**Background**

A firm that hires out equipment to dyehouses and finishing mills needs a rail-mounted automatic sewing machine. It joins the end of one cloth roll to the start of the next with a single-thread chain stitch, which pulls out easily later. Units travel by van, take knocks, and are used by people with ten minutes' instruction. A small machine shop will build them.

**Goals**

- Sew cloth up to 2.5 m wide in one pass on a 3 m rail, within 15 s, without the operator steering.
- Sew two plies up to 5 mm thick together, with 20 N at the needle.
- Hold both cloth ends, with up to 100 N of wet cloth hanging from them.
- Let one operator load and release the cloth.
- Run only while a control is held. Guard all moving parts except needle and foot.
- Let a faulty head be changed on site. A head weighs under 4 kg.

**Constraints**

- 150 units a year, at a works cost of about €3,000.
- No money for moulds, dies or press tools. Two fitters do all assembly.
- Floor space 3.5 m by 0.7 m and height 1.5 m, with everything open. Mass under 60 kg.
- Cloth at 950 to 1,150 mm above the floor. The machine stands unbolted on floors up to 20 mm out of level.
- Damp air and lint. Daily oiling is acceptable if no cover comes off.
- Supply: the firm's 36 V DC units and battery packs, 125 W at full load, on a lead the operator carries.
- Thread: 200 g spools, 85 mm across, 76 mm high, 30 mm bore.
- A hand may lean on the head with 30 N.

---

**What the seam demands**

2.5 m in 15 s is 10 m/min. The other loads are 20 N at the needle, 100 N of wet cloth on the clamp, and a 30 N hand on a head of about 3.6 kg with its thread.

**Decisions**

1. **The head moves and the cloth stays.** Drawing 2.5 m of cloth past a fixed needle takes 5 m of floor, and we have 3.5 m. So the cloth is clamped between two stands 3,000 mm apart and the head rolls along it. Its stroke is 2,840 mm.

2. **One beam carries both rail and lower jaw.** A 45 x 90 aluminium profile stands on edge between the uprights. The rail sits over its lower front slot and the jaw is bolted level with its upper one. If the beam sags, needle and jaw sag together. Two rails would have to be set parallel over 3 m, so there is one size 20 profile rail with one ball block.

3. **The clamp is a hinged bar that closes by weight and friction.** End latches would send one operator walking 3 m for each joint. Instead, a quarter-round bar with a rubber pad swings on two arms, 217 mm from pivot to pad.
   - Each hinge is drawn onto two fibre washers with 600 N: 2 x 600 N x 0.3 x 14 mm gives about 5 N m.
   - Pressed shut, the two hinges add 10 N m / 0.217 m = 46 N to an estimated 61 N of weight.
   - The same friction holds the bar wherever it is left above about 41°. It opens to 105°.
   - The bar's edge swings at 241 mm radius and passes at least 17 mm from the head, even when that is set nearest the jaw, so it opens with the head anywhere.

4. **The feed dog pulls the head along.** A travel motor would need a 3 m belt or rack and control in step with the stitch, which the cost aim will not bear. The dog already grips the clamped cloth, so it draws the carriage, and the operator pushes it back. The carriage cannot stop at each stitch. The 52 mm of free cloth between pad and needle takes up the difference by shearing, an estimated 3 mm each way.

5. **One shaft drives needle, dog and looper.** A second shaft in the arm would add bearings and a timing belt. The 8 mm main shaft lies under the sewing plate.
   - An eccentric of 6 mm throw works a rod up the column to a rocking lever with arms of 16.5 and 46 mm. The needle stroke is 2 x 6 x 46 / 16.5 = 33 mm.
   - A cam of 2.5 mm throw on the shaft's front end moves the feed bar, which pivots on a pin 31 mm below the shaft. The stitch is 5 x 58 / 31 = 9.4 mm.
   - A pin in the cam's face swings the looper.

6. **Motor and reduction.** A 36 V, 90 W brushed motor turns at 7,000 rpm. Belt pulleys of 12 and 50 teeth give 1,680 stitches a minute, or 15.7 m/min. The shaft has 0.95 x 4.17 x 0.12 = 0.48 N m. The needle needs 20 N x 6 x 46 / 16.5 mm = 0.33 N m. To lift the foot, the dog needs up to 80 N x 2.5 mm = 0.20 N m. It lifts while the needle rises, so the peaks hardly overlap, and even their sum of 0.53 N m is below the 0.96 N m that a 7 A current limit allows for a moment. The shaft runs in sealed 608 and 698 bearings.

7. **Presser.** The spring gives 2.9 N/mm x 16 mm = 46 N, adjustable from 33 to 59 N. With 5 mm of cloth and the dog up, the highest setting reaches 59 + 7.5 x 2.9, about 80 N. A cam lever lifts the foot 8 mm for 5 mm cloth.

8. **The head stands on a shelf.** A 12 mm plate on the rail block carries a 10 mm shelf. With the hand at the head's far end, the moment at the shelf's root is 35 N x 0.17 m + 30 N x 0.32 m = 15.6 N m, or 18 MPa in a 52 x 10 section that yields at about 240 MPa. The three M5 screws at its root, 5 mm above its lower edge, take 15.6 / 0.005 / 3 = 1,040 N each, against a proof load of 8,200 N in class 8.8. Slots allow 5 mm each way to set the needle off the jaw.

9. **All electrics ride on the head.** The trigger's microswitch breaks the plus lead to motor and current limiter together, so a failed limiter cannot keep the head running. The limiter holds the motor to 7 A. On release the motor would run on, so the switch's idle contact puts a 6.8 ohm, 5 W wirewound resistor across it. At most 36 / 6.8 = 5.3 A flows, and the resistor takes up no more than the rotor's 0.25 x 0.24 kg x (0.0185 m x 733 /s)² = 11 J a stop. Seven short leads join socket, switch, motor and board, and none crosses a moving joint. There are no hoses.

**How the pieces are made without tooling**

- **Frame:** catalogue 6063 profile, sawn. Core holes are tapped M10 where a joint needs them, and screw heads slide in the slots, so there are no welds or special brackets at the main joints.
- **Head body:** milled from 6061. A die is ruled out, and a sand casting would still need every bearing seat machined. Seats and threads are reached from six sides.
- **Motor housing, grip, end and belt covers, fan and spool tray:** sintered PA12, which gives ribs, posts and vents without a mould.
- **Face guard, looper cover, bar cap and sewing plate:** 304 sheet, laser cut and bent, against damp.
- **Running pieces:** mostly ground steel in bronze or brass. Felt wicks and oil holes are reached through ports in the covers.
- **Bought:** rail and block, motor, belt, pulleys, bearings, sintered bushes, rod end, switch, socket, levelling feet and buffers.

**Assembly and service**

1. Screw the uprights to the foot beams, slide the tie down between them, and fit the buffers.
2. Build beam, rail, jaw and top arms as one unit, lower it into the uprights' slots, and cap them.
3. Fit the clamp and set its hinge screws, then screw the carriage plate with its shelf to the rail block.
4. In the head, press in the bushes, front bearing and pins. Fit the needle drive, then feed cam and bar, main shaft and looper. Set the cam with a 0.1 mm feeler.
5. Fit sewing plate, presser and needle bar, set the timing, then close the covers.
6. Add motor and belt. Fit switch and board, which the soldered brake lead already joins, into the housing, then add it. Connect all plugs before the grip's lid closes, then fit fan, end cover, handwheel and spool tray.
7. Screw the head to the shelf from below with four M5 screws. An exchange on site undoes the same four.

**Check against the brief**

| Target | Verdict |
|---|---|
| 2.5 m wide, 3 m rail | Met: 2.84 m stroke, and the rail does the steering |
| Within 15 s | 9.6 s at rated speed; dog grip on wet cloth to be tested |
| 5 mm cloth | Foot lift met, narrowly: 8 mm over the plate, but 5.5 mm over the dog, which stands up when the needle does; stitching to be tested |
| 20 N at needle | Met: 0.33 of 0.48 N m |
| Hold 100 N of wet cloth | Missed: about 107 N on the pads leaves little margin: two faces need a friction of 100 / (2 x 107) = 0.47, more than wet rubber assures. A row of pins along the lower jaw, behind its pad, must hold the cloth, at the cost of pin holes beside the seam. The operator presses the cloth onto them before shutting the bar, whose 107 N would drive only five through at 20 N each, and a strip must cap the points when they are bare. The pins' number and shape, a way to load them without pricked hands and the strip's place during sewing have to be worked out and tried, and the buyer has to accept the holes |
| One operator | Not shown: the bar takes about 107 N to lift, with both hands, and how one person loads the pins has to be worked out |
| Runs only while held | Power is cut on release, and the switch's idle contact brakes the motor through 6.8 ohm; the run-down is to be tested, and the switch's rating for breaking 7 A at 36 V DC confirmed |
| Moving parts guarded | Missed: the handwheel turns with the motor under an open wire bow. A knob that a spring holds off the shaft until it is pushed in must replace it. Its bearing in the end cover, and a coupling that allows for the motor's 3 mm of belt adjustment, have to be worked out. The 6 mm oiling window is safe: the looper drive stays 26 - 18 = 8 mm behind it, and ISO 13857 asks 5 mm. On the far side the looper comes within 26 - 22 = 4 mm of the cover's 5 mm oil port and of the 5 mm gap under the sewing plate, which ask 5 and 10 mm: the port must shrink to 4 mm, and the cover must rise to within 4 mm of the plate |
| Head exchange, under 4 kg | Four screws; about 3.6 kg with thread, to be weighed |
| 3.5 x 0.7 x 1.5 m | Met: 3.11 x 0.70 x 1.33 m, clamp open; the foot beams, capped at both ends, set the depth at 690 + 2 x 3 = 696 mm |
| Under 60 kg | About 51 kg, to be weighed |
| Cloth height | Met: 1,053 mm |
| Floor 20 mm out | Met: feet raise 45 mm |
| Stands unbolted | To be tested: about 50 x 9.81 x 0.2975 / 1.33 = 110 N at the top of the open bar could tip it, and swinging the bar over already takes a sideways push of up to (61 x cos 55° + 46) x sin 55° = 66 N. Foot beams 110 mm shorter at the back would leave only 50 x 9.81 x 0.1875 / 1.33 = 69 N. The 0.7 kg that the longer beams add lies close to the rear feet and is left out of the sum |
| Damp and lint | To be tested; blackened steel inside the head relies on oil, as does the bare steel rail |
| Oiling with covers on | Ports serve the bronze pieces' bores and both bars; the rod end, the lever's oil-soaked bush and the feed bar's fork have none, so their wear is to be tested |
| 36 V, 125 W | Not shown: the motor's rated 3.5 A x 36 V = 126 W, and the limiter lets 7 A through for a moment. The draw in 5 mm cloth has to be measured, and the limiter set to what the firm's supplies bear at the start |
| Spool | Met: 29.2 mm hub for the 30 mm bore, 76.5 mm under the knob, 94 mm tray |
| 30 N hand | Met at the shelf: 18 of 240 MPa; the rail block's moment rating is to be confirmed |
| 150 a year, no tooling, two fitters | No moulds, dies or press tools; 2 x 1,600 h / 150 leaves 21 hours a machine, to be tested |
| €3,000 | Not costed; served by catalogue profile, no travel drive, and printed housings |
| Van and knocks | Not shown: the carriage rolls free between its buffers, so a catch for the road must be added; knocks to be tested |
| Ten minutes' instruction | To be tried with new users once the pins are settled |

**Open points**

- The model below still has the fixed handwheel, the jaw without pins, the looper cover's port and gap, and a carriage without a catch for the road.
- All four hold up its release: the first and third can injure someone, the second can let the cloth slip, and the last lets the head run against its buffers in the van.

design.py (build123d, millimetres) builds the pieces and their assembly, and ends with product, the parts list, where each made piece names the folder of its shop programs. Its other words: bodies: what moves as one, the first standing still; joins: how the copies of a body hold; joints: a tree, each at 0 in the pose drawn; holds_by: the pair that keeps a setting, or hand, or load; stops: copies that meet at the end of a range; loops: pins that close a linkage; couples: gears, screws, belts and cables; followers: pushed along until they touch; springs: their two ends; cables: drawn only; order: each copy with the way it comes from, and how far; show: about six seconds of the product at work; along: threaded on before the wire is fixed; carries: the load of its use; yearly: how many are made in a year; spec: the ratings, loads, sizes and flows of such a product; drives: what moves each axis; tools: tool points with their payload. Part 1 of 4:

FILE: design.py
"""Rail sewing station: a single-thread chain-stitch head on a 3 m rail with a hinged cloth clamp."""
import math
from typing import NamedTuple

from build123d import *


X, Y, Z = Vector(1, 0, 0), Vector(0, 1, 0), Vector(0, 0, 1)
LOW, HIGH = (Align.CENTER, Align.CENTER, Align.MIN), (Align.CENTER, Align.CENTER, Align.MAX)
BOTH = (-1, 1)
PITCH = {3: 0.5, 4: 0.7, 5: 0.8, 6: 1, 8: 1.25, 10: 1.5}  # ISO coarse threads
CLEAR = {3: 3.4, 4: 4.5, 5: 5.5, 8: 9, 10: 11}  # ISO 273 medium


class Hole(NamedTuple):
    """A set of equal holes: they start at spots and run along way. kind: drill, tap or ream."""
    d: float
    depth: float
    way: Vector
    spots: list
    kind: str = "drill"
    blind: bool = False
    sink: float = 0  # diameter of a 90 degree countersink
    fine: float = 0  # pitch of a fine thread

    @property
    def pitch(self):
        return self.fine or PITCH[self.d]

    @property
    def pilot(self):
        """Diameter and depth of the drill that goes first."""
        if self.kind == "tap":
            return round(round((self.d - self.pitch) * 10 + 0.01) / 10, 1), self.depth + 3 * self.pitch * self.blind
        if self.kind == "ream":
            return round(self.d - 0.2, 1), self.depth + 0.6 * self.blind
        return self.d, self.depth


# ---------------------------------------------------------------- Profile: 45 module, slot 10
MODULE = 45
HALF = MODULE / 2
PROFILE_R = 3
SKIN = 1.8
SLOT, LIP, LIP_TIP = 10.2, 4.5, 2.5  # mates with slot 10 T-nuts
SLOT_ROOM, SLOT_DEPTH = 24, 14.5
CORE_D, CORE_THREAD = 8.5, 18  # core hole for M10, and its tapped length
KEY_HOLE = 7  # lets a 6 mm hexagon key reach a core screw
SAWN_EDGE = 0.3  # bars too long to tumble are deburred by hand where no cap covers their ends

# ---------------------------------------------------------------- Stands
SPAN = 3000  # between the uprights
ENDS = ((0, -1), (SPAN, 1))  # inner face of each stand, and its way outward
FOOT_X, FOOT_L, FOOT_Z = -362.5, 690, 65  # they reach far back, so that the opening clamp does not tip the machine
UPRIGHT_Z, UPRIGHT_L = FOOT_Z + 2 * MODULE, 885
TOP = UPRIGHT_Z + UPRIGHT_L
TIE_Z = 327.5
CAP_T, PEG_D, PEG_L = 3, CORE_D + 0.09, 12
BRACKET_W, BRACKET_T, BRACKET_UP, BRACKET_DOWN, BRACKET_OUT = 60, 4, 23, 35, 55  # heights from the lower slot
BRACKET_PITCH, LEVEL_OUT = 38, 32
BRACKET_XS = (FOOT_X + BRACKET_W / 2, FOOT_X + FOOT_L - BRACKET_W / 2)
BRACKET_Z = FOOT_Z + HALF
LEVEL_D, LEVEL_H, LEVEL_RIM, LEVEL_BALL, LEVEL_STUD = 40, 30, 11, 14, 80

# ---------------------------------------------------------------- Rail and cloth clamp
BEAM_X, CORE_Z = HALF, TOP - HALF  # the beam stands in the uprights' rear slots
RAIL_Z = CORE_Z - MODULE
RAIL_L, RAIL_W, RAIL_H, RAIL_WAIST = 2930, 20, 15.5, 14.6  # low profile rail, size 20
RAIL_BORE, RAIL_SINK = 9.5, 8.5
RAIL_PITCH, RAIL_SCREWS = 240, 13
RAIL_YS = [SPAN / 2 + (k - (RAIL_SCREWS - 1) / 2) * RAIL_PITCH for k in range(RAIL_SCREWS)]
BLOCK_L, BLOCK_STEEL, BLOCK_W, BLOCK_H, BLOCK_GAP, BLOCK_PITCH, BLOCK_THREAD = 69, 48, 42, 28, 6, 32, 7
JAW_INSET = 20
JAW_L = SPAN - 2 * JAW_INSET
JAW_X = -HALF  # rear face of the lower jaw and of the clamp bar
JAW_BOLT_YS, JAW_BOLT_WAY = [150 + 540 * k for k in range(6)], 14  # their heads pass the slot's lips and bear on the beam's core
SPACER_WEB = 14
PAD_W, PAD_H, PAD_WALL, PAD_SQUEEZE = 40, 13, 3, 0.3
CLOTH_Z = TOP + PAD_H
BAR_Z = CLOTH_Z + PAD_H
TOP_ARM_L, CLAMP_ARM_L = 150, 157.5
PIVOT_X, PIVOT_Z = MODULE + TOP_ARM_L - HALF, BAR_Z + HALF
EAR, KNUCKLE_R, KNUCKLE_EAR, KNUCKLE_BACK = 7, 22, 5, 9
# The hinge's screws draw the fork's ears onto two friction washers with 600 N: 5 N m a hinge, which holds the bar from 41 degrees up,
# and with its weight keeps 107 N on the pads once it is pressed shut. The sleeve stays short of the ears
FRICTION_D, FRICTION_T, SLEEVE_SHORT = 40, 1, 0.3
FORK_GAP, FORK_HIGH = MODULE - 2 * EAR, PIVOT_Z - TOP
FORK_FLOOR = FORK_HIGH - KNUCKLE_R - 0.3
FORK_PITCH, FORK_SEAT = 23, 14
KNUCKLE_L, KNUCKLE_W = PIVOT_X - JAW_X - CLAMP_ARM_L, FORK_GAP - 2 * FRICTION_T
SLEEVE_D, SLEEVE_L = 14, FORK_GAP - 2 * SLEEVE_SHORT
CLAMP_OPEN = 105  # past upright, so that the bar stays open
RUN, TIGHT, DOWEL_TIGHT = 0.05, 0.03, 0.02  # running clearance; interference of a press fit, and of a hole for an m6 dowel

# ---------------------------------------------------------------- Carriage
BUFFER_D, BUFFER_H, BUFFER_STUD = 30, 15, 12
PLATE_L, PLATE_T, PLATE_UP, PLATE_DOWN = 130, 12, 21.5, 29.5
CARRIAGE_Y = BUFFER_H + PLATE_L / 2
STROKE = SPAN - 2 * CARRIAGE_Y
HEAD = Vector(-117, 63, CLOTH_Z)  # needle line, middle of the head, top of the throat plate
SHELF_T, SHELF_L, SHELF_PITCH, SHELF_SLOT, SHELF_SEAT = 10, 139, 19, 10, 6

# ---------------------------------------------------------------- Head body, in the head's coordinates
SIDE, FLANGE_SIDE = 26, 32
REAR, COLUMN_X, BAY_X, NOSE_X, FRONT = -95, -66, -28, 14, 28
BOTTOM, BAY_Z, BED_Z, NOSE_Z, ARM_Z, CROWN = -70, -50, -3, 65, 87, 148
DROP_X = (-30, -18)  # the slope from the arm down to the nose
THROAT_R, BODY_CHAMFER = 8.5, 1.2
FLANGE_X, FLANGE_Z = -78, 73
WALL, REAR_WALL, NOSE_WALL, ROOF, ROOM_X, ROOM_R = 4, 9, 6, 5, -56, 6.5
BUSH_SEAT = (NOSE_Z + 12, CROWN - 10)  # floor and roof of the nose
WELL_XS, WELL_W, WELL_R = (BAY_X + 0.1, -13.5), 32, 4.5  # takes the feed bar's fork
COVER_T = 1.5
COVER_EDGE = 0.3  # the break round the side cover's outer face
LEAD_IN = 0.4  # at the mouths of the seats that are pressed
MOUNT_SPOTS = [(x, s * 17) for x in (-44, 14) for s in BOTH]

# ---------------------------------------------------------------- Drive
SHAFT_D, SHAFT_Z, SHAFT_X, SHAFT_END, FLAT = 8, -27, -113, -16.5, 0.5
REAR_BEARING, FRONT_BEARING, FRONT_BEARING_X = (22, 7, 12.5), (19, 6, 11.5), -36  # 608 and 698: outside, width, inner ring
SEAT_TIGHT, SHAFT_SLIP = 0.01, 0.03  # K7 for the bearings; the shaft is js5 in the 608, and slips through all that lies before it
SHOULDER_X, SHOULDER_D, BEARING_WAY = FRONT_BEARING_X + FRONT_BEARING[1], 16, 20  # the 698 comes in from behind, down a wider way, and stops on a shoulder
WAY_X = FRONT_BEARING_X - 1
BELT_PITCH, BELT_W, BELT_TEETH, MOTOR_TEETH, SHAFT_TEETH = 3, 9, 123, 12, 50  # HTD 3M
BELT_BACK, BELT_LAND, BELT_CENTRES = 0.8, 0.38, 136.8
PULLEY_X, PULLEY_HUB, PULLEY_FLANGE, PULLEY_FACE = REAR - 1, 6, 1.2, 10.3
BELT_X = PULLEY_X - PULLEY_HUB - PULLEY_FLANGE - PULLEY_FACE / 2
MOTOR_Z, MOTOR_D, MOTOR_L, MOTOR_SHAFT, MOTOR_BOSS, MOTOR_PITCH = SHAFT_Z + BELT_CENTRES, 52, 75, 5, 17.5, 29
MOTOR_RPM, MOTOR_TORQUE, VOLTS, WATTS = 7000, 0.12, 36, 125  # 90 W at the shaft
LIMIT_AMPS = 7  # the board's current limit, twice the full load
STAND_OFF, MOTOR_PLATE_T, MOTOR_PLATE, BELT_ADJUST = 25, 3, (58, 49), 3
MOTOR_X = REAR - STAND_OFF - MOTOR_PLATE_T
STAND_SPOTS = [(a * 24.5, b * 18) for a in BOTH for b in BOTH]
FAN_X, FAN_D, FAN_W, FAN_BLADES, FAN_PLAY = -205, 48, 8, 9, 0.2
RATIO = SHAFT_TEETH / MOTOR_TEETH
SHAFT_TORQUE = 0.95 * RATIO * MOTOR_TORQUE
CLIP_T, GROOVE_W, CLIPS = 0.7, 0.75, {8: (6, 12), 6: (4, 9)}  # DIN 6799, by shaft: groove and outside

# ---------------------------------------------------------------- Needle drive
THROW, ECCENTRIC_D, ECCENTRIC_X, ECCENTRIC_L, ECCENTRIC_HUB, ECCENTRIC_HUB_L = 6, 24, -85, 14, 27, 9
ECCENTRIC_ROOT = 0.6  # keeps the shoulder from cracking in the quench
SPOT_FACE_D, SPOT_FACE_Y = 7, -10  # the set screw lies off the hub's middle, so its drill starts on this flat
STRAP_D, STRAP_T, STRAP_BOSS, STRAP_UP = 31, 8, 10, 28
ROD_D, ROD_L, ROD_M, ROD_THREADS = 7, 80, 5, (8, 15)
ROD_END_H, ROD_END_BALL, ROD_END_W = 27, 11.1, 8
LEVER_X, LEVER_Z = -61, 114
LEVER_TAIL, LEVER_TIP, LEVER_Y, LEVER_T, LEVER_HUB, LEVER_EYE = 16.5, (46, 4), 5, 6, 10, 5.5
PIVOT_D, PIVOT_HEAD, PIVOT_SINK, BOSS_D, BOSS_Y, PIVOT_END = 8, 11, 2, 15, -1.1, 14
LINK_L, LINK_W, LINK_T, LINK_PIN = 16, 10, 5.8, 5
BAR_D, BUSH_D, NEEDLE_Y, PRESSER_Y = 6, 10, 8, -9
BUSH_L, BUSH_FLANGE, BUSH_FLANGE_T = 10, 14, 2
NEEDLE_BAR_Z, NEEDLE_BAR_L, NEEDLE_SOCKET, TAKE_UP = 15, 139, 12, 135.5
DOG_POINT, DIMPLE = 2.5, 1.2  # the driver's set screw stands in a dimple, which fixes the bar's height and turn
NEEDLE_L, NEEDLE_SHANK, NEEDLE_D, NEEDLE_EYE = 48, 2, 1.6, 5
DRIVER_LUG, DRIVER_W, DRIVER_H = 16, 12, 10
CLAMP_D, CLAMP_H = 13, 7
SWING = math.degrees(math.asin(THROW / LEVER_TAIL))  # the lever stands at the end of its swing, needle down
NEEDLE_STROKE = round(2 * THROW * LEVER_TIP[0] / LEVER_TAIL)  # 33
LEVER_AT = Pos(LEVER_X, LEVER_Y, LEVER_Z) * Rot(0, SWING, 0)
BALL = (LEVER_AT * Pos(-LEVER_TAIL, -LEVER_Y, 0)).position
TIP = (LEVER_AT * Pos(LEVER_TIP[0], LEVER_T, LEVER_TIP[1])).position
LUG = Vector(-DRIVER_LUG, TIP.Y, TIP.Z - math.sqrt(LINK_L ** 2 - (TIP.X + DRIVER_LUG) ** 2))

# ---------------------------------------------------------------- Oiling
# Strap and feed bar each carry a felt wick in a cup that leans up toward a port in the far cover; the other bronze eyes have oil holes.
CUP_R, CUP_W, CUP_LEAN, WICK_D, WICK_L, WICK_SQUEEZE = 20.5, 9, 45, 5, 6, 0.2
OIL_HOLE, OIL_SINK, OIL_PORT = 2, 3.4, 5
CUP_WAY = X.rotate(Axis.Z, CUP_LEAN)
SIDE_PORTS = [(round(BALL.X, 1), 5), (-17, 110)]  # to the strap's wick, and to the link
LOOPER_PORT_Z, LOOPER_OIL_Z = -15, -32

# ---------------------------------------------------------------- Feed and looper
FEED_THROW, CAM_D, CAM_BORE_L, CAM_L, CAM_FLANGE, CAM_FLANGE_L = 2.5, 24, 11.5, 12, 28, 3.5
FEED_X, FEED_T, FEED_EYE, FEED_FORK, FEED_SLOT, FEED_DOWN, FEED_UP, FEED_TOP_W = -27.7, 12, 31, 15, 27.5, 37, 23, 18
FEED_MID = FEED_X + FEED_T / 2
# The foot presses on the overhung dog; a shim behind the fork and the cam's flange keep the feed bar square on its journal.
FORK_SHIM, FEED_FLOAT = FEED_X - WELL_XS[0], 0.1  # the cam is set on the shaft with a feeler
CAM_X = FEED_X + FEED_T + FEED_FLOAT - CAM_L
CAM_FACE = CAM_X + CAM_L + CAM_FLANGE_L
FULCRUM_X, FULCRUM_Z, FULCRUM_D, FULCRUM_L = -42, -58, 6, 32
STITCH = 2 * FEED_THROW * FULCRUM_Z / (FULCRUM_Z - SHAFT_Z)  # 9.4
DOG_W, DOG_YS, DOG_STEP, DOG_SLOT, DOG_SLOT_Y, DOG_SCREW_YS = 15, (-9, 13), 1, 8, 3.5, (-4.5, 4.5)
DOG_TOP, TOOTH_PITCH, TOOTH_DEPTH = -SHAFT_Z, 2, 0.8
TOOTH_YS = [DOG_YS[0] + TOOTH_PITCH * k for k in range(1, round((DOG_YS[1] - DOG_YS[0]) / TOOTH_PITCH))]
# The looper swings about an upright post. Its point takes the loop at 48 degrees of the shaft, 2.3 above the needle's eye;
# its throat then carries the loop across the needle's line, and at 275 degrees the needle comes down between the loop's legs.
CRANK_R, CRANK_LAG, PIN_D, PIN_L, PIN_IN = 7, 5, 4, 32, 8
CRANK_Y, CRANK_Z = -CRANK_R * math.cos(math.radians(CRANK_LAG)), SHAFT_Z + CRANK_R * math.sin(math.radians(CRANK_LAG))
CROSS_W, CROSS_OFFSET = 9, 5  # the block between the crank pin and the arm's upright pin
LOOPER_POST, LOOPER_POST_Z, LOOPER_POST_L, LOOPER_POST_SCREW_Z = Vector(20, -4, 0), -65.5, 46, -59
LOOPER_ARM_Z, LOOPER_ARM_T, LOOPER_ARM_W, LOOPER_HUB_TOP = BAY_Z + 1, 9, 12, -22
LOOPER_CRANK, LOOPER_LEAD = 14, 57  # radius of the arm's pin, and the angle from it to the looper's point
LOOPER_T, LOOPER_BEVEL, LOOPER_SHIM, LOOPER_GAP = 3, 32, 0.3, 0.15  # the shims set the gap to the needle
LOOPER_TOP, BEAK_L, BEAK_H, LOOPER_HEEL, LOOPER_FOOT = -7.3, 5, 2, 11, 14
LOOPER_R = round((Y * NEEDLE_Y - LOOPER_POST).length + NEEDLE_D / 2 + LOOPER_GAP, 1)
LOOPER_SCREWS = [(s * 3.2, LOOPER_ARM_Z + LOOPER_ARM_T / 2) for s in BOTH]
LOOPER_SWING = math.degrees(math.asin((CRANK_Y - CROSS_OFFSET - LOOPER_POST.Y) / LOOPER_CRANK))  # drawn back, as the needle is down
LOOPER_PIN = Vector(-LOOPER_CRANK, 0, 0).rotate(Axis.Z, LOOPER_LEAD)
CROSS = LOOPER_POST + Vector(-LOOPER_CRANK, 0, CRANK_Z).rotate(Axis.Z, -LOOPER_SWING)
NEEDLE_TURN = math.degrees(math.atan2(LOOPER_POST.Y - NEEDLE_Y, LOOPER_POST.X))  # its eye points at the post

# ---------------------------------------------------------------- Throat plate, presser and guards
THROAT_T, THROAT_X, THROAT_FLAT, APRON, APRON_ANGLE = 3, -52, 29, 16, 35
THROAT_SCREWS, DRIVER_WAY = [(x, s * 18) for x in (-46, -35) for s in BOTH], 7  # a way through the arm over each
DOG_PLAY, NEEDLE_SLOT = 0.5, 3
SOLE_W, SOLE_T, SOLE_END, TOE, HEEL, POST_W, POST_H, POST_BORE = 18, 3, 17, (10, 7), 6, 12, 16, 11
PRESSER_BAR_L, PRESSER_LIFT = 162, 10
PRESSER_SLEEVE_D, PRESSER_SLEEVE_L = 11, 12  # the bush that stands out under the nose
COLLAR_D, COLLAR_H, COLLAR_Z, GUIDE_D, GUIDE_L, GUIDE_THREAD, GUIDE_SLOT = 14, 10, 85, 5, 18, 7, 5.2
GUIDE_Z = COLLAR_Z + COLLAR_H / 2
ADJUSTER_Z, ADJUSTER_M, ADJUSTER_L, ADJUSTER_HEAD, ADJUSTER_K = 132, 12, 24, 16, 7
LOCK_RING_T = 3.5
PRESSER_SPRING = dict(wire=1.3, outer=10.5, active_coils=13, free_length=53, fitted_length=ADJUSTER_Z - COLLAR_Z - COLLAR_H)  # 46 N, set from 33 to 59
# The lifter's eccentric raises the collar's screw 8 and goes 10 degrees past its centre; a wave washer keeps it still when it is down
LIFTER_Z, LIFTER_THROW, LIFTER_CAM, LIFTER_HUB, LIFTER_SWING = 79.5, 6.5, 9.5, 7, 100
LIFTER_T, LIFTER_L, LIFTER_HANDLE, LIFTER_SHIM, LIFTER_STOP_D = 4, 45, (-11, -5), 0.3, 5.5
LIFTER_LIFT = LIFTER_Z + LIFTER_THROW + LIFTER_CAM + GUIDE_D / 2 - GUIDE_Z  # 8
KNIFE_T, KNIFE_W, KNIFE_Z, KNIFE_BEVEL, KNIFE_SCREWS = 1.5, SOLE_W, 5, 25, [(s * 5.7, 12.5) for s in BOTH]
GUARD_T, GUARD_X, GUARD_ZS, GUARD_SCREW_ZS = 1, -6, (66, 127), (73, 120)
FLANK_SCREW = (5, 73)
LOOPER_COVER_X, LOOPER_COVER_ZS, LOOPER_COVER_SCREW, LOOPER_WINDOW = -37.5, (-49.5, -8), (-33, -43), (6, 18)  # the window's diameter and place
CAP_X, CAP_TOP, CAP_W, CAP_FOOT, CAP_LEG = -9, 191, 50, -23, 133
THREAD_Z = 175  # the cap's eyelets: below them the needle bar's eye draws the stitch tight
EYELET_D, EYELET_FLANGE, EYELET_BORE, EYELET_L, CAP_OIL_HOLE = 4, 6, 2, 2, 4
BAR_GUARD_YS, BAR_GUARD_ZS, BAR_GUARD_T, BAR_GUARD_SCREW = (0.5, 15.5, 23.5), (CROWN + 1, CAP_TOP - 5), 2, (19.5, 165)
HANGER_XS, HANGER_TOP, HANGER_T, HANGER_W, HANGER_Y, HANGER_FOOT = (-77, -27), 201.5, 3, 10, -12, 14
HANGER_SCREW_X, CAP_SCREW_X, CAP_SCREW_Y, CAP_SCREW_Z = -86, -17.5, 16, 142
TENSION_X, DISC_D, DISC_T, STUD_L = -50, 18, 1.5, 45
STUD_D, STUD_THREADS = 4, (9, 27)  # plain and polished between them, where discs and thread run
TENSION_SPRING = dict(wire=0.6, outer=8, active_coils=6, free_length=19, fitted_length=13)
EYE_D, EYE_H, EYE_HOLE, EYE_SINK, EYE_M, EYE_STUB, EYE_UP = 6, 9, 2, 3.6, 3, 5.5, 5
EYE_SPOTS = [(-82, -29), (-32, NEEDLE_Y)]
NOSE_EYE = (17, 70.5)  # keeps the thread off the face guard's edge

# ---------------------------------------------------------------- Microswitch V3 and panel socket GX16
SWITCH_L = 27.8  # body length
SWITCH_H = 15.9  # body height
SWITCH_T = 10.3  # body thickness
SWITCH_HOLE = 3.1  # mounting holes
SWITCH_HX = 22.2  # holes' distance along the body
SWITCH_HY = 10.3  # holes' distance across the body
SWITCH_PLUNGER = 6.3  # plunger's place along the body, from its middle
SWITCH_FREE = 10.75  # plunger's top above the body's middle, free
SWITCH_TAB = 4.8  # width of the terminals
SWITCH_TAB_T = 0.5  # terminals' thickness
SWITCH_TAB_L = 8  # terminals' length
SOCKET_RING = 2  # pins on the circle
SOCKET_MID = 0  # pins in the middle, 0 or 1
SOCKET_PC = 7.6  # pins' circle
SOCKET_PIND = 2  # pin diameter
SOCKET_THREAD = 16  # thread, pitch 1 mm
SOCKET_FRONT = 11.5  # from the panel's back to the front end
SOCKET_FLANGE = 19  # flange diameter
SOCKET_FT = 2.5  # flange thickness
SOCKET_REAR = 16  # diameter behind the flange
SOCKET_BACK = 7.5  # from the panel's back to the insert's end
SOCKET_CUP = 4.5  # length of the solder cups
SOCKET_L = 23.5  # length overall
SOCKET_INSIDE = 13.2  # bore for the plug
SOCKET_NUT = 18  # nut across flats
SOCKET_NUTT = 2  # nut thickness

# ---------------------------------------------------------------- Motor housing, grip and spool
SHELL = 2.5
HOUSING_X, HOUSING_H, HOUSING_R = -219.5, 74, 5
HOUSING_Z = FLANGE_Z + HOUSING_H / 2
LUG_T, LUG_SPOTS = 5, [(a * 18, HOUSING_Z + b * 30) for a in BOTH for b in BOTH]
CORNER_SPOTS = [(a * 26, b * 31) for a in BOTH for b in BOTH]
PILOT, BOSS = 2.3, 7  # for 2.9 thread-forming screws
BRUSH_X, BRUSH_D, VENT_X, VENT_ZS = -185, 18, -129, (87, 92, 97, 112, 117, 122)
DOME, DOME_H, GRILLE_SLOTS, GRILLE_R = (60, 34), 3, 12, 22.5
WHEEL_D, WHEEL_H, WHEEL_R = 32, 9, 4  # the handwheel on the motor's shaft: two turns of it bring the needle up
WHEEL_HUB, WHEEL_BORE, WHEEL_SCREW, WHEEL_GAP = (10, 3), 9, 3.2, 0.7
WHEEL_X = HOUSING_X - SHELL - DOME_H - WHEEL_GAP
BOW_D, BOW_SPAN, BOW_R, BOW_OUT, BOW_IN, BOW_THREAD, BOW_SEAT, THIN_NUT = 5, 52, 7.5, 20, 3.5, 12, 4.5, 2.5  # from the housing's end
GRIP_W, GRIP_R, GRIP_Z, GRIP_TOP, GRIP_BOTTOM = 30, 9, -48, (-192, -144), (-197, -153)
HEEL_XS, HEEL_W = (-186, -140), 40
LID_GAP, LID_SCREWS = 0.3, [(-154, 67), (-156, 25), (-177, -61)]
SOCKET_X, SOCKET_Z = -156, -57.5
LEAD_WAY_X, LEAD_WAY_D = -181, 15  # lets the motor's plug down into the grip
BAFFLE_X, BAFFLE_W, BAFFLE_H = -200.5, 24, 8.5  # keeps the motor's leads from the fan
SWITCH_X, SWITCH_Z = -169, 52
TRIGGER_Z, TRIGGER_H, TRIGGER_W, TRIGGER_TIP = SWITCH_Z - SWITCH_PLUNGER, 22, 16, -138
TRIGGER_PLAY, TRIGGER_TRAVEL, TRIGGER_FIT = 0.4, 2.4, 0.3
TRIGGER_X = SWITCH_X + SWITCH_FREE + TRIGGER_PLAY  # its back
TAIL_L, TAIL_Y, TAIL_PEG, TAIL_PEG_D = 10.5, -5.6, -5.5, 4  # its tail runs on beside the switch, and a peg in the tail's slot ends its travel
POCKET_D, POCKET_L, POCKET_UP = 6, 10, 5.5
SWITCH_FACE = SWITCH_X + SWITCH_H / 2
TRIGGER_SPRING = dict(wire=0.5, outer=5.5, active_coils=9, free_length=20.5, fitted_length=round(TRIGGER_X + POCKET_L - SWITCH_FACE, 1))  # 4 to 5.5 N
BOARD_X, BOARD_Y, BOARD_Z, BOARD_SIZE, BOARD_T, BOARD_HOLES = -174, -6.8, -12, (32, 62), 1.6, ((12, -26.5), (-12, 26.5))
HEEL_WAY_X, HEEL_WAY = -170.5, (24, 20, 12)  # takes the supply's plug and leads
BELT_COVER_X, BELT_VENT_ZS, BELT_COVER_SCREWS = -119, (-50, -44), [(s * 21, z) for s in BOTH for z in (-62, 50)]
SPOOL_X, SPOOL_Y, SPOOL_Z, SPOOL_D, SPOOL_H, SPOOL_BORE = -103, -76, -55, 85, 76, 30
TRAY_D, TRAY_T, TRAY_RIM, TRAY_WALL, TRAY_HUB = 94, 6, 10, 3, 15
TRAY_SCREWS, HEEL_SCREWS = [(-80, s * 14) for s in BOTH], [(-178, -10), (-150, -10)]
SPINDLE_D, SPINDLE_Z, SPINDLE_TOP, SPINDLE_STUB, KNOB_M, KNOB_D, KNOB_H = 10, -45, 21.5, 11, 6, 32, 29

# ---------------------------------------------------------------- Holes of the machined pieces
def core_taps(xs, ends):
    return [Hole(10, CORE_THREAD, way, [(x, 0, z) for x in xs], "tap") for z, way in ends]


FOOT_BEAM_HOLES = [Hole(KEY_HOLE, 2 * MODULE, X, [(-MODULE, 0, s * HALF - FOOT_X) for s in BOTH])]
UPRIGHT_HOLES = [Hole(KEY_HOLE, MODULE, Y, [(x, -HALF, z - UPRIGHT_Z) for x, z in ((-HALF, TIE_Z), (BEAM_X, CORE_Z), (BEAM_X, RAIL_Z))]),
                 *core_taps((-HALF, HALF), [(0, Z)])]
TIE_HOLES = core_taps([0], [(0, Z), (SPAN, -Z)])
BEAM_HOLES = [Hole(KEY_HOLE, MODULE, Y, [(HALF, -HALF, z) for z in (HALF, SPAN - HALF)]),
              Hole(CLEAR[8], MODULE, Y, [(HALF, -HALF, z) for z in JAW_BOLT_YS]),
              Hole(JAW_BOLT_WAY, LIP, -Y, [(HALF, HALF, z) for z in JAW_BOLT_YS]),
              *core_taps((-HALF, HALF), [(0, Z), (SPAN, -Z)])]
TOP_ARM_HOLES = core_taps([0], [(0, Z)])
CLAMP_ARM_HOLES = core_taps([0], [(0, Z), (CLAMP_ARM_L, -Z)])
CLAMP_BAR_HOLES = [Hole(KEY_HOLE, MODULE, X, [(0, HALF, z) for z in (HALF, SPAN - HALF)])]
SPACER_HOLES = [Hole(CLEAR[8], HALF, X, [(-HALF / 2, 0, y - JAW_INSET) for y in JAW_BOLT_YS])]
FOOT_BRACKET_HOLES = [Hole(CLEAR[8], BRACKET_T, Y, [(s * BRACKET_PITCH / 2, 0, 0) for s in BOTH]),
                      Hole(CLEAR[10], BRACKET_T, Z, [(0, LEVEL_OUT, -BRACKET_DOWN)])]
FORK_HOLES = [Hole(CLEAR[8], FORK_FLOOR, -Z, [(s * FORK_PITCH / 2, 0, FORK_FLOOR) for s in BOTH]),
              *[Hole(CLEAR[8], EAR, -s * Y, [(0, s * HALF, FORK_HIGH)], sink=18) for s in BOTH]]
KNUCKLE_HOLES = [Hole(SLEEVE_D, KNUCKLE_W, -Y, [(0, KNUCKLE_W / 2, 0)], "ream"), Hole(CLEAR[10], KNUCKLE_BACK, X, [(-KNUCKLE_L, 0, 0)])]
SLEEVE_HOLES = [Hole(8, SLEEVE_L, -Z, [(0, 0, SLEEVE_L)], "tap")]
BLOCK_SPOTS = [(a * BLOCK_PITCH / 2, b * BLOCK_PITCH / 2) for a in BOTH for b in BOTH]
SHELF_Z = HEAD.Z + BOTTOM - SHELF_T / 2
SHELF_SPOTS = [(HEAD.Y - CARRIAGE_Y + k * SHELF_PITCH, SHELF_Z - RAIL_Z) for k in (-1, 0, 1)]
PLATE_HOLES = [Hole(CLEAR[5], PLATE_T, -X, [(0, y, z) for y, z in BLOCK_SPOTS + SHELF_SPOTS])]
SHELF_HOLES = [Hole(5, 12, -X, [(0, k * SHELF_PITCH, SHELF_T / 2) for k in (-1, 0, 1)], "tap", True)]
SHELF_X = -BLOCK_H - PLATE_T
SHELF_SLOTS = [(HEAD.X + x - SHELF_X, y) for x, y in MOUNT_SPOTS]

SIDE_SCREWS = [(-90.5, -45), (-90.5, 10), (-90.5, 64), (-79, 141), (8, 143), (-13, 71), (-45, -58), (-60, -62)]
KEEPER_SPOTS = [(0, SHAFT_Z + s * 14.5) for s in BOTH]  # screws that keep the rear bearing in
BODY_FAR_HOLES = [Hole(3, 6, -Y, [(x, SIDE, z) for x, z in (*SIDE_SCREWS, LOOPER_COVER_SCREW)], "tap", True),
                  Hole(PIVOT_D, BOSS_Y + SIDE, -Y, [(LEVER_X, BOSS_Y, LEVER_Z)], "ream")]
BODY_NEAR_HOLES = [Hole(3, 7, Y, [(x, -SIDE, z) for x, z in (LOOPER_COVER_SCREW, FLANK_SCREW)], "tap", True)]
BODY_REAR_HOLES = [Hole(SHOULDER_D, BAY_X - REAR, X, [(REAR, 0, SHAFT_Z)]),
                   Hole(4, 8, X, [(REAR, y, z) for y, z in LUG_SPOTS + [(y, MOTOR_Z + z) for y, z in STAND_SPOTS]], "tap", True),
                   Hole(3, 7, X, [(REAR, y, z) for y, z in BELT_COVER_SCREWS + KEEPER_SPOTS], "tap", True)]
FULCRUM_HOLES = [Hole(FULCRUM_D - DOWEL_TIGHT, FULCRUM_L, X, [(FULCRUM_X, 0, FULCRUM_Z)], "ream", True)]  # the pin bottoms in the well's far wall
BODY_FRONT_HOLES = [Hole(4, FRONT - LOOPER_POST.X - 2, -X, [(FRONT, LOOPER_POST.Y, LOOPER_POST_SCREW_Z)], "tap"),
                    Hole(3, NOSE_WALL, -X, [(NOSE_X, 0, GUARD_SCREW_ZS[0]), (NOSE_X, 0, CAP_SCREW_Z), (NOSE_X, *NOSE_EYE)], "tap", True),
                    Hole(3, NOSE_WALL, -X, [(NOSE_X, 0, GUARD_SCREW_ZS[1])], "tap"),
                    Hole(4, NOSE_WALL + 3, -X, [(NOSE_X, PRESSER_Y, LIFTER_Z)], "tap")]
BODY_TOP_HOLES = [Hole(BUSH_D, CROWN - NOSE_Z, -Z, [(0, y, CROWN) for y in (NEEDLE_Y, PRESSER_Y)], "ream"),
                  Hole(ADJUSTER_M, CROWN - BUSH_SEAT[1] + 4, -Z, [(0, PRESSER_Y, CROWN)], "tap", fine=1),
                  Hole(3, 6.5, -Z, [(x, y, CROWN) for x, y in ((HANGER_SCREW_X, HANGER_Y), EYE_SPOTS[0])], "tap", True),
                  Hole(3, ROOF, -Z, [(x, y, CROWN) for x, y in ((CAP_SCREW_X, HANGER_Y), (CAP_SCREW_X, CAP_SCREW_Y), EYE_SPOTS[1])], "tap"),
                  Hole(STUD_D, ROOF, -Z, [(TENSION_X, NEEDLE_Y, CROWN)], "tap"),
                  Hole(DRIVER_WAY, CROWN - ARM_Z + 2, -Z, [(x, y, CROWN) for x, y in THROAT_SCREWS])]
BODY_BED_HOLES = [Hole(3, 6, -Z, [(x, y, BED_Z) for x, y in THROAT_SCREWS], "tap", True)]
BODY_BOTTOM_HOLES = [Hole(5, 11.5, Z, [(x, y, BOTTOM) for x, y in MOUNT_SPOTS], "tap", True),
                     Hole(4, 9, Z, [(x, y, BOTTOM) for x, y in TRAY_SCREWS], "tap", True),
                     Hole(BAR_D, BAY_Z - BOTTOM, Z, [LOOPER_POST + Z * BOTTOM], "ream")]


def oil_cup(t):
    """The wick's bore in a strap of this thickness, and the hole from it to the journal."""
    mouth = CUP_WAY * CUP_R + Z * (t / 2)
    return [Hole(WICK_D, WICK_L, -CUP_WAY, [mouth], blind=True), Hole(OIL_HOLE, CUP_R / 2, -CUP_WAY, [mouth])]


def thread_way(d, z):
    """An eye across a round piece along z, with a funnel at each mouth."""
    return [Hole(EYE_HOLE, d / 2, -s * X, [(s * d / 2, 0, z)], sink=EYE_SINK) for s in BOTH]


ECCENTRIC_SCREW = ECCENTRIC_L + ECCENTRIC_HUB_L / 2
ECCENTRIC_HOLES = [Hole(SHAFT_D, ECCENTRIC_L + ECCENTRIC_HUB_L, Z, [(-THROW, 0, 0)], "ream"),
                   Hole(4, -SPOT_FACE_Y, Y, [(-THROW, SPOT_FACE_Y, ECCENTRIC_SCREW)], "tap")]
ECCENTRIC_SPOT_FACE = Hole(SPOT_FACE_D, ECCENTRIC_HUB / 2 + SPOT_FACE_Y, Y, [(-THROW, -ECCENTRIC_HUB / 2, ECCENTRIC_SCREW)], blind=True)
CAM_HOLES = [Hole(SHAFT_D, CAM_BORE_L, Z, [(FEED_THROW, 0, 0)], "ream", True),
             Hole(PIN_D - DOWEL_TIGHT, PIN_IN, -Z, [(FEED_THROW + CRANK_Z - SHAFT_Z, -CRANK_Y, CAM_FACE - CAM_X)], "ream", True),
             Hole(4, CAM_D / 2, Y, [(FEED_THROW, -CAM_D / 2, FEED_MID - CAM_X)], "tap")]
STRAP_HOLES = [Hole(ROD_M, 9.5, -Y, [(0, STRAP_UP, STRAP_T / 2)], "tap", True), *oil_cup(STRAP_T)]
LEVER_HOLES = [Hole(12, LEVER_T, Y, [(0, 0, 0)], "ream"), Hole(5, LEVER_T, Y, [(-LEVER_TAIL, 0, 0)], "tap"),
               Hole(4, LEVER_T, Y, [(LEVER_TIP[0], 0, LEVER_TIP[1])], "tap")]
LINK_HOLES = [Hole(LINK_PIN, LINK_T, -Z, [(x, 0, LINK_T) for x in (0, LINK_L)], "ream"),
              Hole(OIL_HOLE, LINK_L + LINK_W / 2 - 1, X, [(-LINK_W / 2, 0, LINK_T / 2)], sink=OIL_SINK)]  # down through the upper eye to the lower
DRIVER_HOLES = [Hole(BAR_D, DRIVER_H, -Z, [(0, 0, DRIVER_H / 2)], "ream"),
                Hole(4, LEVER_T, -Y, [(-DRIVER_LUG, LEVER_T / 2, 0)], "tap"), Hole(4, 7, -Y, [(0, DRIVER_W / 2 + 2, 0)], "tap")]
NEEDLE_BAR_HOLES = [Hole(NEEDLE_SHANK + RUN, NEEDLE_SOCKET, Z, [(0, 0, 0)], blind=True),
                    Hole(CLEAR[3], BAR_D, -X, [(BAR_D / 2, 0, CLAMP_H / 2)]),
                    *thread_way(BAR_D, TAKE_UP),
                    Hole(DOG_POINT, DIMPLE, -Y, [(0, BAR_D / 2, LUG.Z - NEEDLE_BAR_Z)], blind=True)]
NEEDLE_CLAMP_HOLES = [Hole(BAR_D, CLAMP_H, -Z, [(0, 0, CLAMP_H)], "ream"), Hole(3, CLAMP_D / 2 - 1, -X, [(CLAMP_D / 2, 0, CLAMP_H / 2)], "tap"),
                      Hole(1.5, CLAMP_H, -Z, [(0, (CLAMP_D + BAR_D) / 4, CLAMP_H)])]
FEED_BAR_HOLES = [Hole(3, 6.5, -Y, [(y, FEED_UP, FEED_T / 2) for y in DOG_SCREW_YS], "tap", True),
                  Hole(CLEAR[4], FEED_EYE / 4, -X, [(FEED_EYE / 2 + 1.5, FEED_THROW, FEED_T / 2)]),  # for the cam's set screw
                  *oil_cup(FEED_T)]
DOG_HOLES = [Hole(CLEAR[3], DOG_TOP - DOG_STEP - FEED_UP, -Z, [(FEED_MID, y, DOG_TOP - DOG_STEP) for y in DOG_SCREW_YS], sink=6.8)]
CROSS_HOLES = [Hole(PIN_D + RUN, CROSS_W, -Z, [(0, 0, CROSS_W / 2)], "ream", sink=PIN_D + 1), Hole(OIL_HOLE, CROSS_W / 2, -Z, [(0, CROSS_OFFSET, CROSS_W / 2)], sink=OIL_SINK),
               Hole(PIN_D + RUN, CROSS_W, X, [(-CROSS_W / 2, CROSS_OFFSET, 0)], "ream")]
TO_WINDOW = (-Y).rotate(Axis.Z, LOOPER_SWING + LOOPER_LEAD)
LOOPER_ARM_HOLES = [Hole(BAR_D, LOOPER_HUB_TOP - LOOPER_ARM_Z, -Z, [(0, 0, LOOPER_HUB_TOP)], "ream"),
                    Hole(PIN_D - DOWEL_TIGHT, LOOPER_ARM_T, -Z, [LOOPER_PIN + Z * (LOOPER_ARM_Z + LOOPER_ARM_T)], "ream"),
                    Hole(3, 6, X, [(LOOPER_SHIM - LOOPER_R, y, z) for y, z in LOOPER_SCREWS], "tap", True),
                    Hole(OIL_HOLE, LOOPER_ARM_W / 2 - 1, -TO_WINDOW, [TO_WINDOW * (LOOPER_ARM_W / 2) + Z * LOOPER_OIL_Z], sink=OIL_SINK)]
PRESSER_FOOT_SCREW = 8
PRESSER_FOOT_HOLES = [Hole(BAR_D, POST_BORE, -Z, [(0, PRESSER_Y, POST_H)], "ream", True), Hole(4, SOLE_T, Z, [(0, NEEDLE_Y, 0)]),
                      Hole(3, SOLE_W / 2 - 1, -X, [(SOLE_W / 2, PRESSER_Y, PRESSER_FOOT_SCREW)], "tap"),
                      Hole(3, POST_W, Y, [(x, PRESSER_Y - POST_W / 2, z) for x, z in KNIFE_SCREWS], "tap")]
COLLAR_HOLES = [Hole(BAR_D, COLLAR_H, -Z, [(0, 0, COLLAR_H)], "ream"), Hole(GUIDE_D, COLLAR_D / 2, -X, [(COLLAR_D / 2, 0, COLLAR_H / 2)], "tap")]
ADJUSTER_HOLES = [Hole(BAR_D, ADJUSTER_L + ADJUSTER_K, Z, [(0, 0, 0)], "ream")]
THROAT_HOLES = [Hole(CLEAR[3], THROAT_T, -Z, [(x, y, 0) for x, y in THROAT_SCREWS], sink=6.8)]
EYE_HOLES = thread_way(EYE_D, EYE_UP)
PRESSER_BUSH_HOLES = [Hole(BAR_D, PRESSER_SLEEVE_L + BUSH_L, -Z, [(0, 0, PRESSER_SLEEVE_L + BUSH_L)], "ream")]
LIFTER_HOLES = [Hole(LINK_PIN, LIFTER_T, Z, [(0, 0, 0)], "ream")]
SPINDLE_HOLES = [Hole(5, 12, Z, [(0, 0, 0)], "tap", True)]
WHEEL_HOLES = [Hole(MOTOR_SHAFT, WHEEL_BORE, Z, [(0, 0, -WHEEL_HUB[1])], "ream", True), Hole(4, WHEEL_D / 2, -Y, [(0, WHEEL_D / 2, WHEEL_SCREW)], "tap")]


# ---------------------------------------------------------------- Modelling helpers
def at(origin, z=Z, x=None):
    """A place with its z axis, and its x axis if that matters."""
    return Plane(Vector(origin), x_dir=x, z_dir=z).location


def plug(d, length, way, spots, mode=Mode.ADD):
    """Round features that start at spots and run along way."""
    with Locations(*[at(p, way) for p in spots]):
        Cylinder(d / 2, length, align=LOW, mode=mode)


def bore(d, depth, way, spots):
    plug(d, depth, way, spots, Mode.SUBTRACT)


def countersink(mouth, d, way, spots):
    with Locations(*[at(p, way) for p in spots]):
        Cone(mouth / 2, d / 2, (mouth - d) / 2, align=LOW, mode=Mode.SUBTRACT)


def drill_point(d, way, spot):
    """The 118 degree cone at the end of a drilled hole."""
    with Locations(at(spot, way)):
        Cone(d / 2, 0, 0.3 * d, align=LOW, mode=Mode.SUBTRACT)


def cut_holes(holes):
    for h in holes:
        bore(h.d, h.depth, h.way, h.spots)
        if h.blind and h.kind != "drill":
            bore(*h.pilot, h.way, h.spots)
        if h.sink:
            countersink(h.sink, h.d, h.way, h.spots)


def outline(corners, plane=Plane.XY):
    """A face through corners (u, v) or (u, v, radius)."""
    with BuildSketch() as sketch:
        Polygon(*[c[:2] for c in corners], align=None)
        for u, v, r in (c for c in corners if len(c) > 2 and c[2]):
            fillet(sketch.vertices().sort_by_distance((u, v, 0))[0], r)
    face = sketch.face()
    return plane * (face if face.normal_at().Z > 0 else -face)


def mirrored(half):
    """Corners of a whole outline from those right of its middle line."""
    return [*half, *[(-c[0], *c[1:]) for c in reversed(half) if c[0]]]


def turned(corners):
    """The half section (radius, z) of a round piece."""
    return outline(corners, Plane.XZ)


def pin_section(d, length, edge=0.4):
    return [(0, 0), (d / 2 - edge, 0), (d / 2, edge), (d / 2, length - edge), (d / 2 - edge, length), (0, length)]


def polar(r, degrees):
    """A point at this angle from the v axis toward the u axis."""
    return r * math.sin(math.radians(degrees)), r * math.cos(math.radians(degrees))


class Fold(NamedTuple):
    """A bent strip: its middle line on plane as (u, v) or (u, v, inside radius), its thickness, its width along the plane's normal,
    the radius of its four corners, and the holes of its blank."""
    plane: Plane
    line: list
    t: float
    width: float
    corner: float
    holes: list


def fold_section(fold):
    points = [Vector(*c[:2]) for c in fold.line]
    normals = [(b - a).normalized().rotate(Axis.Z, 90) for a, b in zip(points, points[1:])]
    sides = []
    for s in BOTH:
        side = []
        for p, c, a, b in zip(points, fold.line, normals[:1] + normals, normals + normals[-1:]):
            q = p + (a + b) * (s * fold.t / 2 / (1 + a.dot(b)))
            side.append((q.X, q.Y, c[2] + fold.t * (a.cross(b).Z * s < 0) if len(c) > 2 else 0))
        sides.append(side)
    return outline(sides[0] + sides[1][::-1], fold.plane)


def strip_ends(part, fold):
    """The four corners of a bent strip, as the edges across its thickness."""
    ends = [fold.plane.from_local_coords((*c[:2], w)) for c in (fold.line[0], fold.line[-1]) for w in (0, fold.width)]
    return [min(part.edges(), key=lambda e: (e.center() - p).length) for p in ends]


# ---------------------------------------------------------------- Profiles, drawn along z
ROOM = HALF - SKIN
FLOOR = HALF - SLOT_DEPTH
WEB = SLOT_ROOM / 2 + SKIN


def slot_section():
    """A T-slot in the face at v = HALF of a cell."""
    tip, wide = SLOT / 2 + LIP_TIP, SLOT_ROOM / 2
    return outline(mirrored([(SLOT / 2, HALF + 1), (SLOT / 2, HALF - LIP), (tip, HALF - LIP), (tip, ROOM), (wide, ROOM), (wide, wide + 1.4), (FLOOR - 1.4, FLOOR)]))


def frame_section(cells):
    """45 x 45 or 45 x 90, the long side along u."""
    reach, slot = (cells - 1) * HALF, slot_section()
    chamber = outline([(a * u, b * v) for a, b, order in ((1, 1, 1), (1, -1, -1), (-1, -1, 1), (-1, 1, -1))
                       for u, v in [(HALF - WEB, ROOM), (HALF - WEB, WEB - 1.4), (HALF - FLOOR, FLOOR - 1.4)][::order]])
    with BuildSketch() as section:
        RectangleRounded(cells * MODULE, MODULE, PROFILE_R)
        with Locations(*[Location((u, 0), turn) for u in {-reach, reach} for turn in (0, 180)], Location((reach, 0), -90), Location((-reach, 0), 90)):
            add(slot, mode=Mode.SUBTRACT)
        with GridLocations(2 * reach + WEB + ROOM, WEB + ROOM, 2, 2):
            RectangleRounded(ROOM - WEB, ROOM - WEB, PROFILE_R - SKIN, mode=Mode.SUBTRACT)
        with GridLocations(MODULE, 1, cells, 1):
            Circle(CORE_D / 2, mode=Mode.SUBTRACT)
        if cells > 1:
            add(chamber, mode=Mode.SUBTRACT)
    return section.face()


def quarter_outline():
    with BuildSketch() as quarter:
        Circle(MODULE)
        Rectangle(MODULE, MODULE, align=Align.MIN, mode=Mode.INTERSECT)
        fillet(quarter.vertices(), 2)
    return quarter.face()


def quarter_section():
    """45 x 45 quarter round with a slot in each flat face; its square corner is the origin."""
    whole, slot = quarter_outline(), slot_section()
    corners = [(HALF + WEB, SKIN), (HALF + WEB, HALF - WEB + 1.4), (HALF + FLOOR, HALF - FLOOR + 1.4), (HALF + FLOOR, HALF + 3), (50, HALF + 3), (50, SKIN)]
    chambers = [outline(corners), outline([c[::-1] for c in corners])]
    with BuildSketch() as rooms:
        add(chambers)
        Circle(MODULE - SKIN, mode=Mode.INTERSECT)
        with Locations(((HALF - WEB + SKIN) / 2,) * 2):
            RectangleRounded(ROOM - WEB, ROOM - WEB, 0.6)
    with BuildSketch() as section:
        add(whole)
        add(rooms.sketch, mode=Mode.SUBTRACT)
        with Locations(Location((HALF, HALF), 90), Location((HALF, HALF), 180)):
            add(slot, mode=Mode.SUBTRACT)
        with Locations((HALF, HALF)):
            Circle(CORE_D / 2, mode=Mode.SUBTRACT)
    return section.face()


def spacer_section():
    with BuildSketch() as section:
        RectangleRounded(HALF, MODULE, 2)
        with GridLocations(1, (MODULE + SPACER_WEB) / 2 - SKIN + 1, 1, 2):
            RectangleRounded(HALF - 2 * SKIN, (MODULE - SPACER_WEB) / 2 - SKIN - 1, 1, mode=Mode.SUBTRACT)
        RectangleRounded(HALF - 2 * SKIN, SPACER_WEB - 2, 1, mode=Mode.SUBTRACT)
    return section.face()


def pad_section():
    """A hollow rubber strip; its barbed foot stands in the slot at v < 0."""
    neck = (SLOT + PAD_SQUEEZE) / 2
    skin = outline(mirrored([(PAD_W / 2, PAD_H, 3), (PAD_W / 2, 0), (neck, 0), (neck, -LIP), (SLOT / 2 + 2, -LIP), (SLOT / 2 - 1, -LIP - 3),
                             (SLOT / 2 - 2.5, -LIP - 3), (SLOT / 2 - 2.5, 0)]))
    with BuildSketch() as section:
        add(skin)
        with Locations(*[(s * (PAD_W - PAD_WALL) / 4, PAD_H / 2) for s in BOTH]):
            RectangleRounded((PAD_W - 3 * PAD_WALL) / 2, PAD_H - 2 * PAD_WALL, 2, mode=Mode.SUBTRACT)
    return section.face()


def profile(section, length, holes=(), bare=()):
    """bare: the places along it of the sawn ends whose edges are broken."""
    with BuildPart() as bar:
        extrude(section, amount=length, dir=Z)
        for z in bare:
            chamfer(bar.faces().filter_by(Axis.Z).sort_by_distance((0, 0, z))[0].outer_wire().edges(), SAWN_EDGE)
        cut_holes(holes)
    return bar.part


def make_foot_beam():
    return profile(frame_section(2), FOOT_L, FOOT_BEAM_HOLES)


def make_upright():
    return profile(frame_section(2), UPRIGHT_L, UPRIGHT_HOLES, bare=[0])


def make_lower_tie():
    return profile(frame_section(1), SPAN, TIE_HOLES, bare=[0, SPAN])


def make_rail_beam():
    return profile(frame_section(2), SPAN, BEAM_HOLES, bare=[0, SPAN])


def make_top_arm():
    return profile(frame_section(1), TOP_ARM_L, TOP_ARM_HOLES)


def make_clamp_arm():
    return profile(frame_section(1), CLAMP_ARM_L, CLAMP_ARM_HOLES)


def make_clamp_bar():
    return profile(quarter_section(), SPAN, CLAMP_BAR_HOLES)


def make_lower_jaw():
    return profile(quarter_section(), JAW_L)


def make_jaw_spacer():
    return profile(spacer_section(), JAW_L, SPACER_HOLES)


def make_clamp_pad():
    return profile(pad_section(), JAW_L)

# ---------------------------------------------------------------- Feet, hinges and carriage
FOOT_BRACKET = Fold(Plane.YZ.offset(-BRACKET_W / 2), [(BRACKET_T / 2, BRACKET_UP), (BRACKET_T / 2, BRACKET_T / 2 - BRACKET_DOWN, BRACKET_T),
                                                      (BRACKET_OUT, BRACKET_T / 2 - BRACKET_DOWN)], BRACKET_T, BRACKET_W, 2, FOOT_BRACKET_HOLES)


def folded(fold):
    with BuildPart() as strip:
        extrude(fold_section(fold), amount=fold.width)
        fillet(strip_ends(strip, fold), fold.corner)
        cut_holes(fold.holes)
    return strip.part


def make_foot_bracket():
    return folded(FOOT_BRACKET)


def fork_outline():
    with BuildSketch(Plane.XZ) as ear:
        Rectangle(MODULE, FORK_HIGH, align=(Align.CENTER, Align.MIN))
        with Locations((0, FORK_HIGH)):
            Circle(HALF)
    return ear.sketch.face()


def make_hinge_fork():
    with BuildPart() as fork:
        extrude(fork_outline(), amount=HALF, both=True)
        with Locations((0, 0, FORK_FLOOR)):
            Box(MODULE, FORK_GAP, 2 * MODULE, align=LOW, mode=Mode.SUBTRACT)
        cut_holes(FORK_HOLES)
        bore(SLEEVE_D, FORK_FLOOR - FORK_SEAT, -Z, FORK_HOLES[0].spots)
    return fork.part


def knuckle_outline():
    """The flat behind the round nose meets the fork's floor when the clamp is open."""
    lean = math.radians(CLAMP_OPEN - 91)
    heel = (KNUCKLE_R * math.cos(lean), KNUCKLE_R * math.sin(lean))
    with BuildSketch(Plane.XZ) as side:
        with BuildLine():
            Polyline(heel, (KNUCKLE_R * (1 - math.sin(lean)) / math.cos(lean), KNUCKLE_R), (-KNUCKLE_L, KNUCKLE_R), (-KNUCKLE_L, -KNUCKLE_R), (0, -KNUCKLE_R))
            ThreePointArc((0, -KNUCKLE_R), (KNUCKLE_R, 0), heel)
        make_face()
    return side.sketch.face()


def knuckle_gap():
    half = KNUCKLE_W / 2 - KNUCKLE_EAR
    return outline([(KNUCKLE_BACK - KNUCKLE_L, -half), (MODULE, -half), (MODULE, half), (KNUCKLE_BACK - KNUCKLE_L, half)])


def make_hinge_knuckle():
    with BuildPart() as knuckle:
        extrude(knuckle_outline(), amount=KNUCKLE_W / 2, both=True)
        extrude(knuckle_gap(), amount=MODULE, both=True, mode=Mode.SUBTRACT)
        cut_holes(KNUCKLE_HOLES)
    return knuckle.part


SLEEVE_SECTION = pin_section(SLEEVE_D - RUN, SLEEVE_L)


def round_piece(section, holes=()):
    with BuildPart() as piece:
        revolve(turned(section), Axis.Z)
        cut_holes(holes)
    return piece.part


def make_hinge_sleeve():
    return round_piece(SLEEVE_SECTION, SLEEVE_HOLES)


def plate_outline():
    return outline(mirrored([(PLATE_L / 2, PLATE_UP, 2), (PLATE_L / 2, -PLATE_DOWN, 2)]), Plane.YZ)


def make_carriage_plate():
    with BuildPart() as plate:
        extrude(plate_outline(), amount=-PLATE_T)
        cut_holes(PLATE_HOLES)
        bore(10, SHELF_SEAT, -X, [(0, y, z) for y, z in SHELF_SPOTS])
    return plate.part


def shelf_outline():
    return outline([(0, -SIDE), (0, SIDE), (-SHELF_L, SIDE, 6), (-SHELF_L, -SIDE, 6)])


def shelf_slots():
    with BuildSketch() as slots:
        with Locations(*SHELF_SLOTS):
            SlotCenterToCenter(SHELF_SLOT, CLEAR[5])
    return slots.sketch


def make_head_shelf():
    with BuildPart() as shelf:
        extrude(shelf_outline(), amount=SHELF_T)
        extrude(shelf_slots(), amount=SHELF_T, mode=Mode.SUBTRACT)
        cut_holes(SHELF_HOLES)
    return shelf.part


# ---------------------------------------------------------------- Head body
def body_outline():
    return outline([(REAR, BOTTOM), (FRONT, BOTTOM, 3), (FRONT, BAY_Z, 2), (BAY_X, BAY_Z, THROAT_R), (BAY_X, BED_Z, 2), (COLUMN_X, BED_Z, THROAT_R),
                    (COLUMN_X, ARM_Z, THROAT_R), (DROP_X[0], ARM_Z, THROAT_R), (DROP_X[1], NOSE_Z, 4), (NOSE_X, NOSE_Z, 2), (NOSE_X, CROWN), (REAR, CROWN)], Plane.XZ)


def body_room():
    """The room for eccentric, rod, lever and bars, open to the far side."""
    back, front, floor, roof = REAR + REAR_WALL, NOSE_X - NOSE_WALL, *BUSH_SEAT
    return outline([(back, SHAFT_Z - 25, ROOM_R), (ROOM_X, SHAFT_Z - 25, ROOM_R), (ROOM_X, BED_Z - WALL, ROOM_R), (COLUMN_X - WALL, BED_Z - WALL, 5),
                    (COLUMN_X - WALL, ARM_Z + WALL, 10), (DROP_X[0] + 1, ARM_Z + WALL, 10), (DROP_X[1] - 3, floor, ROOM_R), (front, floor, ROOM_R), (front, roof, ROOM_R),
                    (-8, roof, 3), (-13, CROWN - ROOF, ROOM_R), (-58, CROWN - ROOF, ROOM_R), (-72, CROWN - 14, ROOM_R), (back, CROWN - 14, ROOM_R)], Plane.XZ)


def flange_outline(front):
    return outline([(REAR, FLANGE_Z), (front, FLANGE_Z, 4), (front, CROWN), (REAR, CROWN)], Plane.XZ)


def well_outline():
    return outline([(x, s * WELL_W / 2, WELL_R) for s in BOTH for x in WELL_XS[::s]])


def guide_slot(width=GUIDE_SLOT):
    """The shank of the presser collar's screw rides in it, and meets its end at full lift."""
    low, high = GUIDE_Z - 0.5, GUIDE_Z + PRESSER_LIFT - (GUIDE_SLOT - GUIDE_D) / 2
    with BuildSketch(Plane.YZ) as slot:
        with Locations((PRESSER_Y, (low + high) / 2)):
            SlotCenterToCenter(high - low, width, rotation=90)
    return Pos(NOSE_X, 0, 0) * slot.sketch.face()
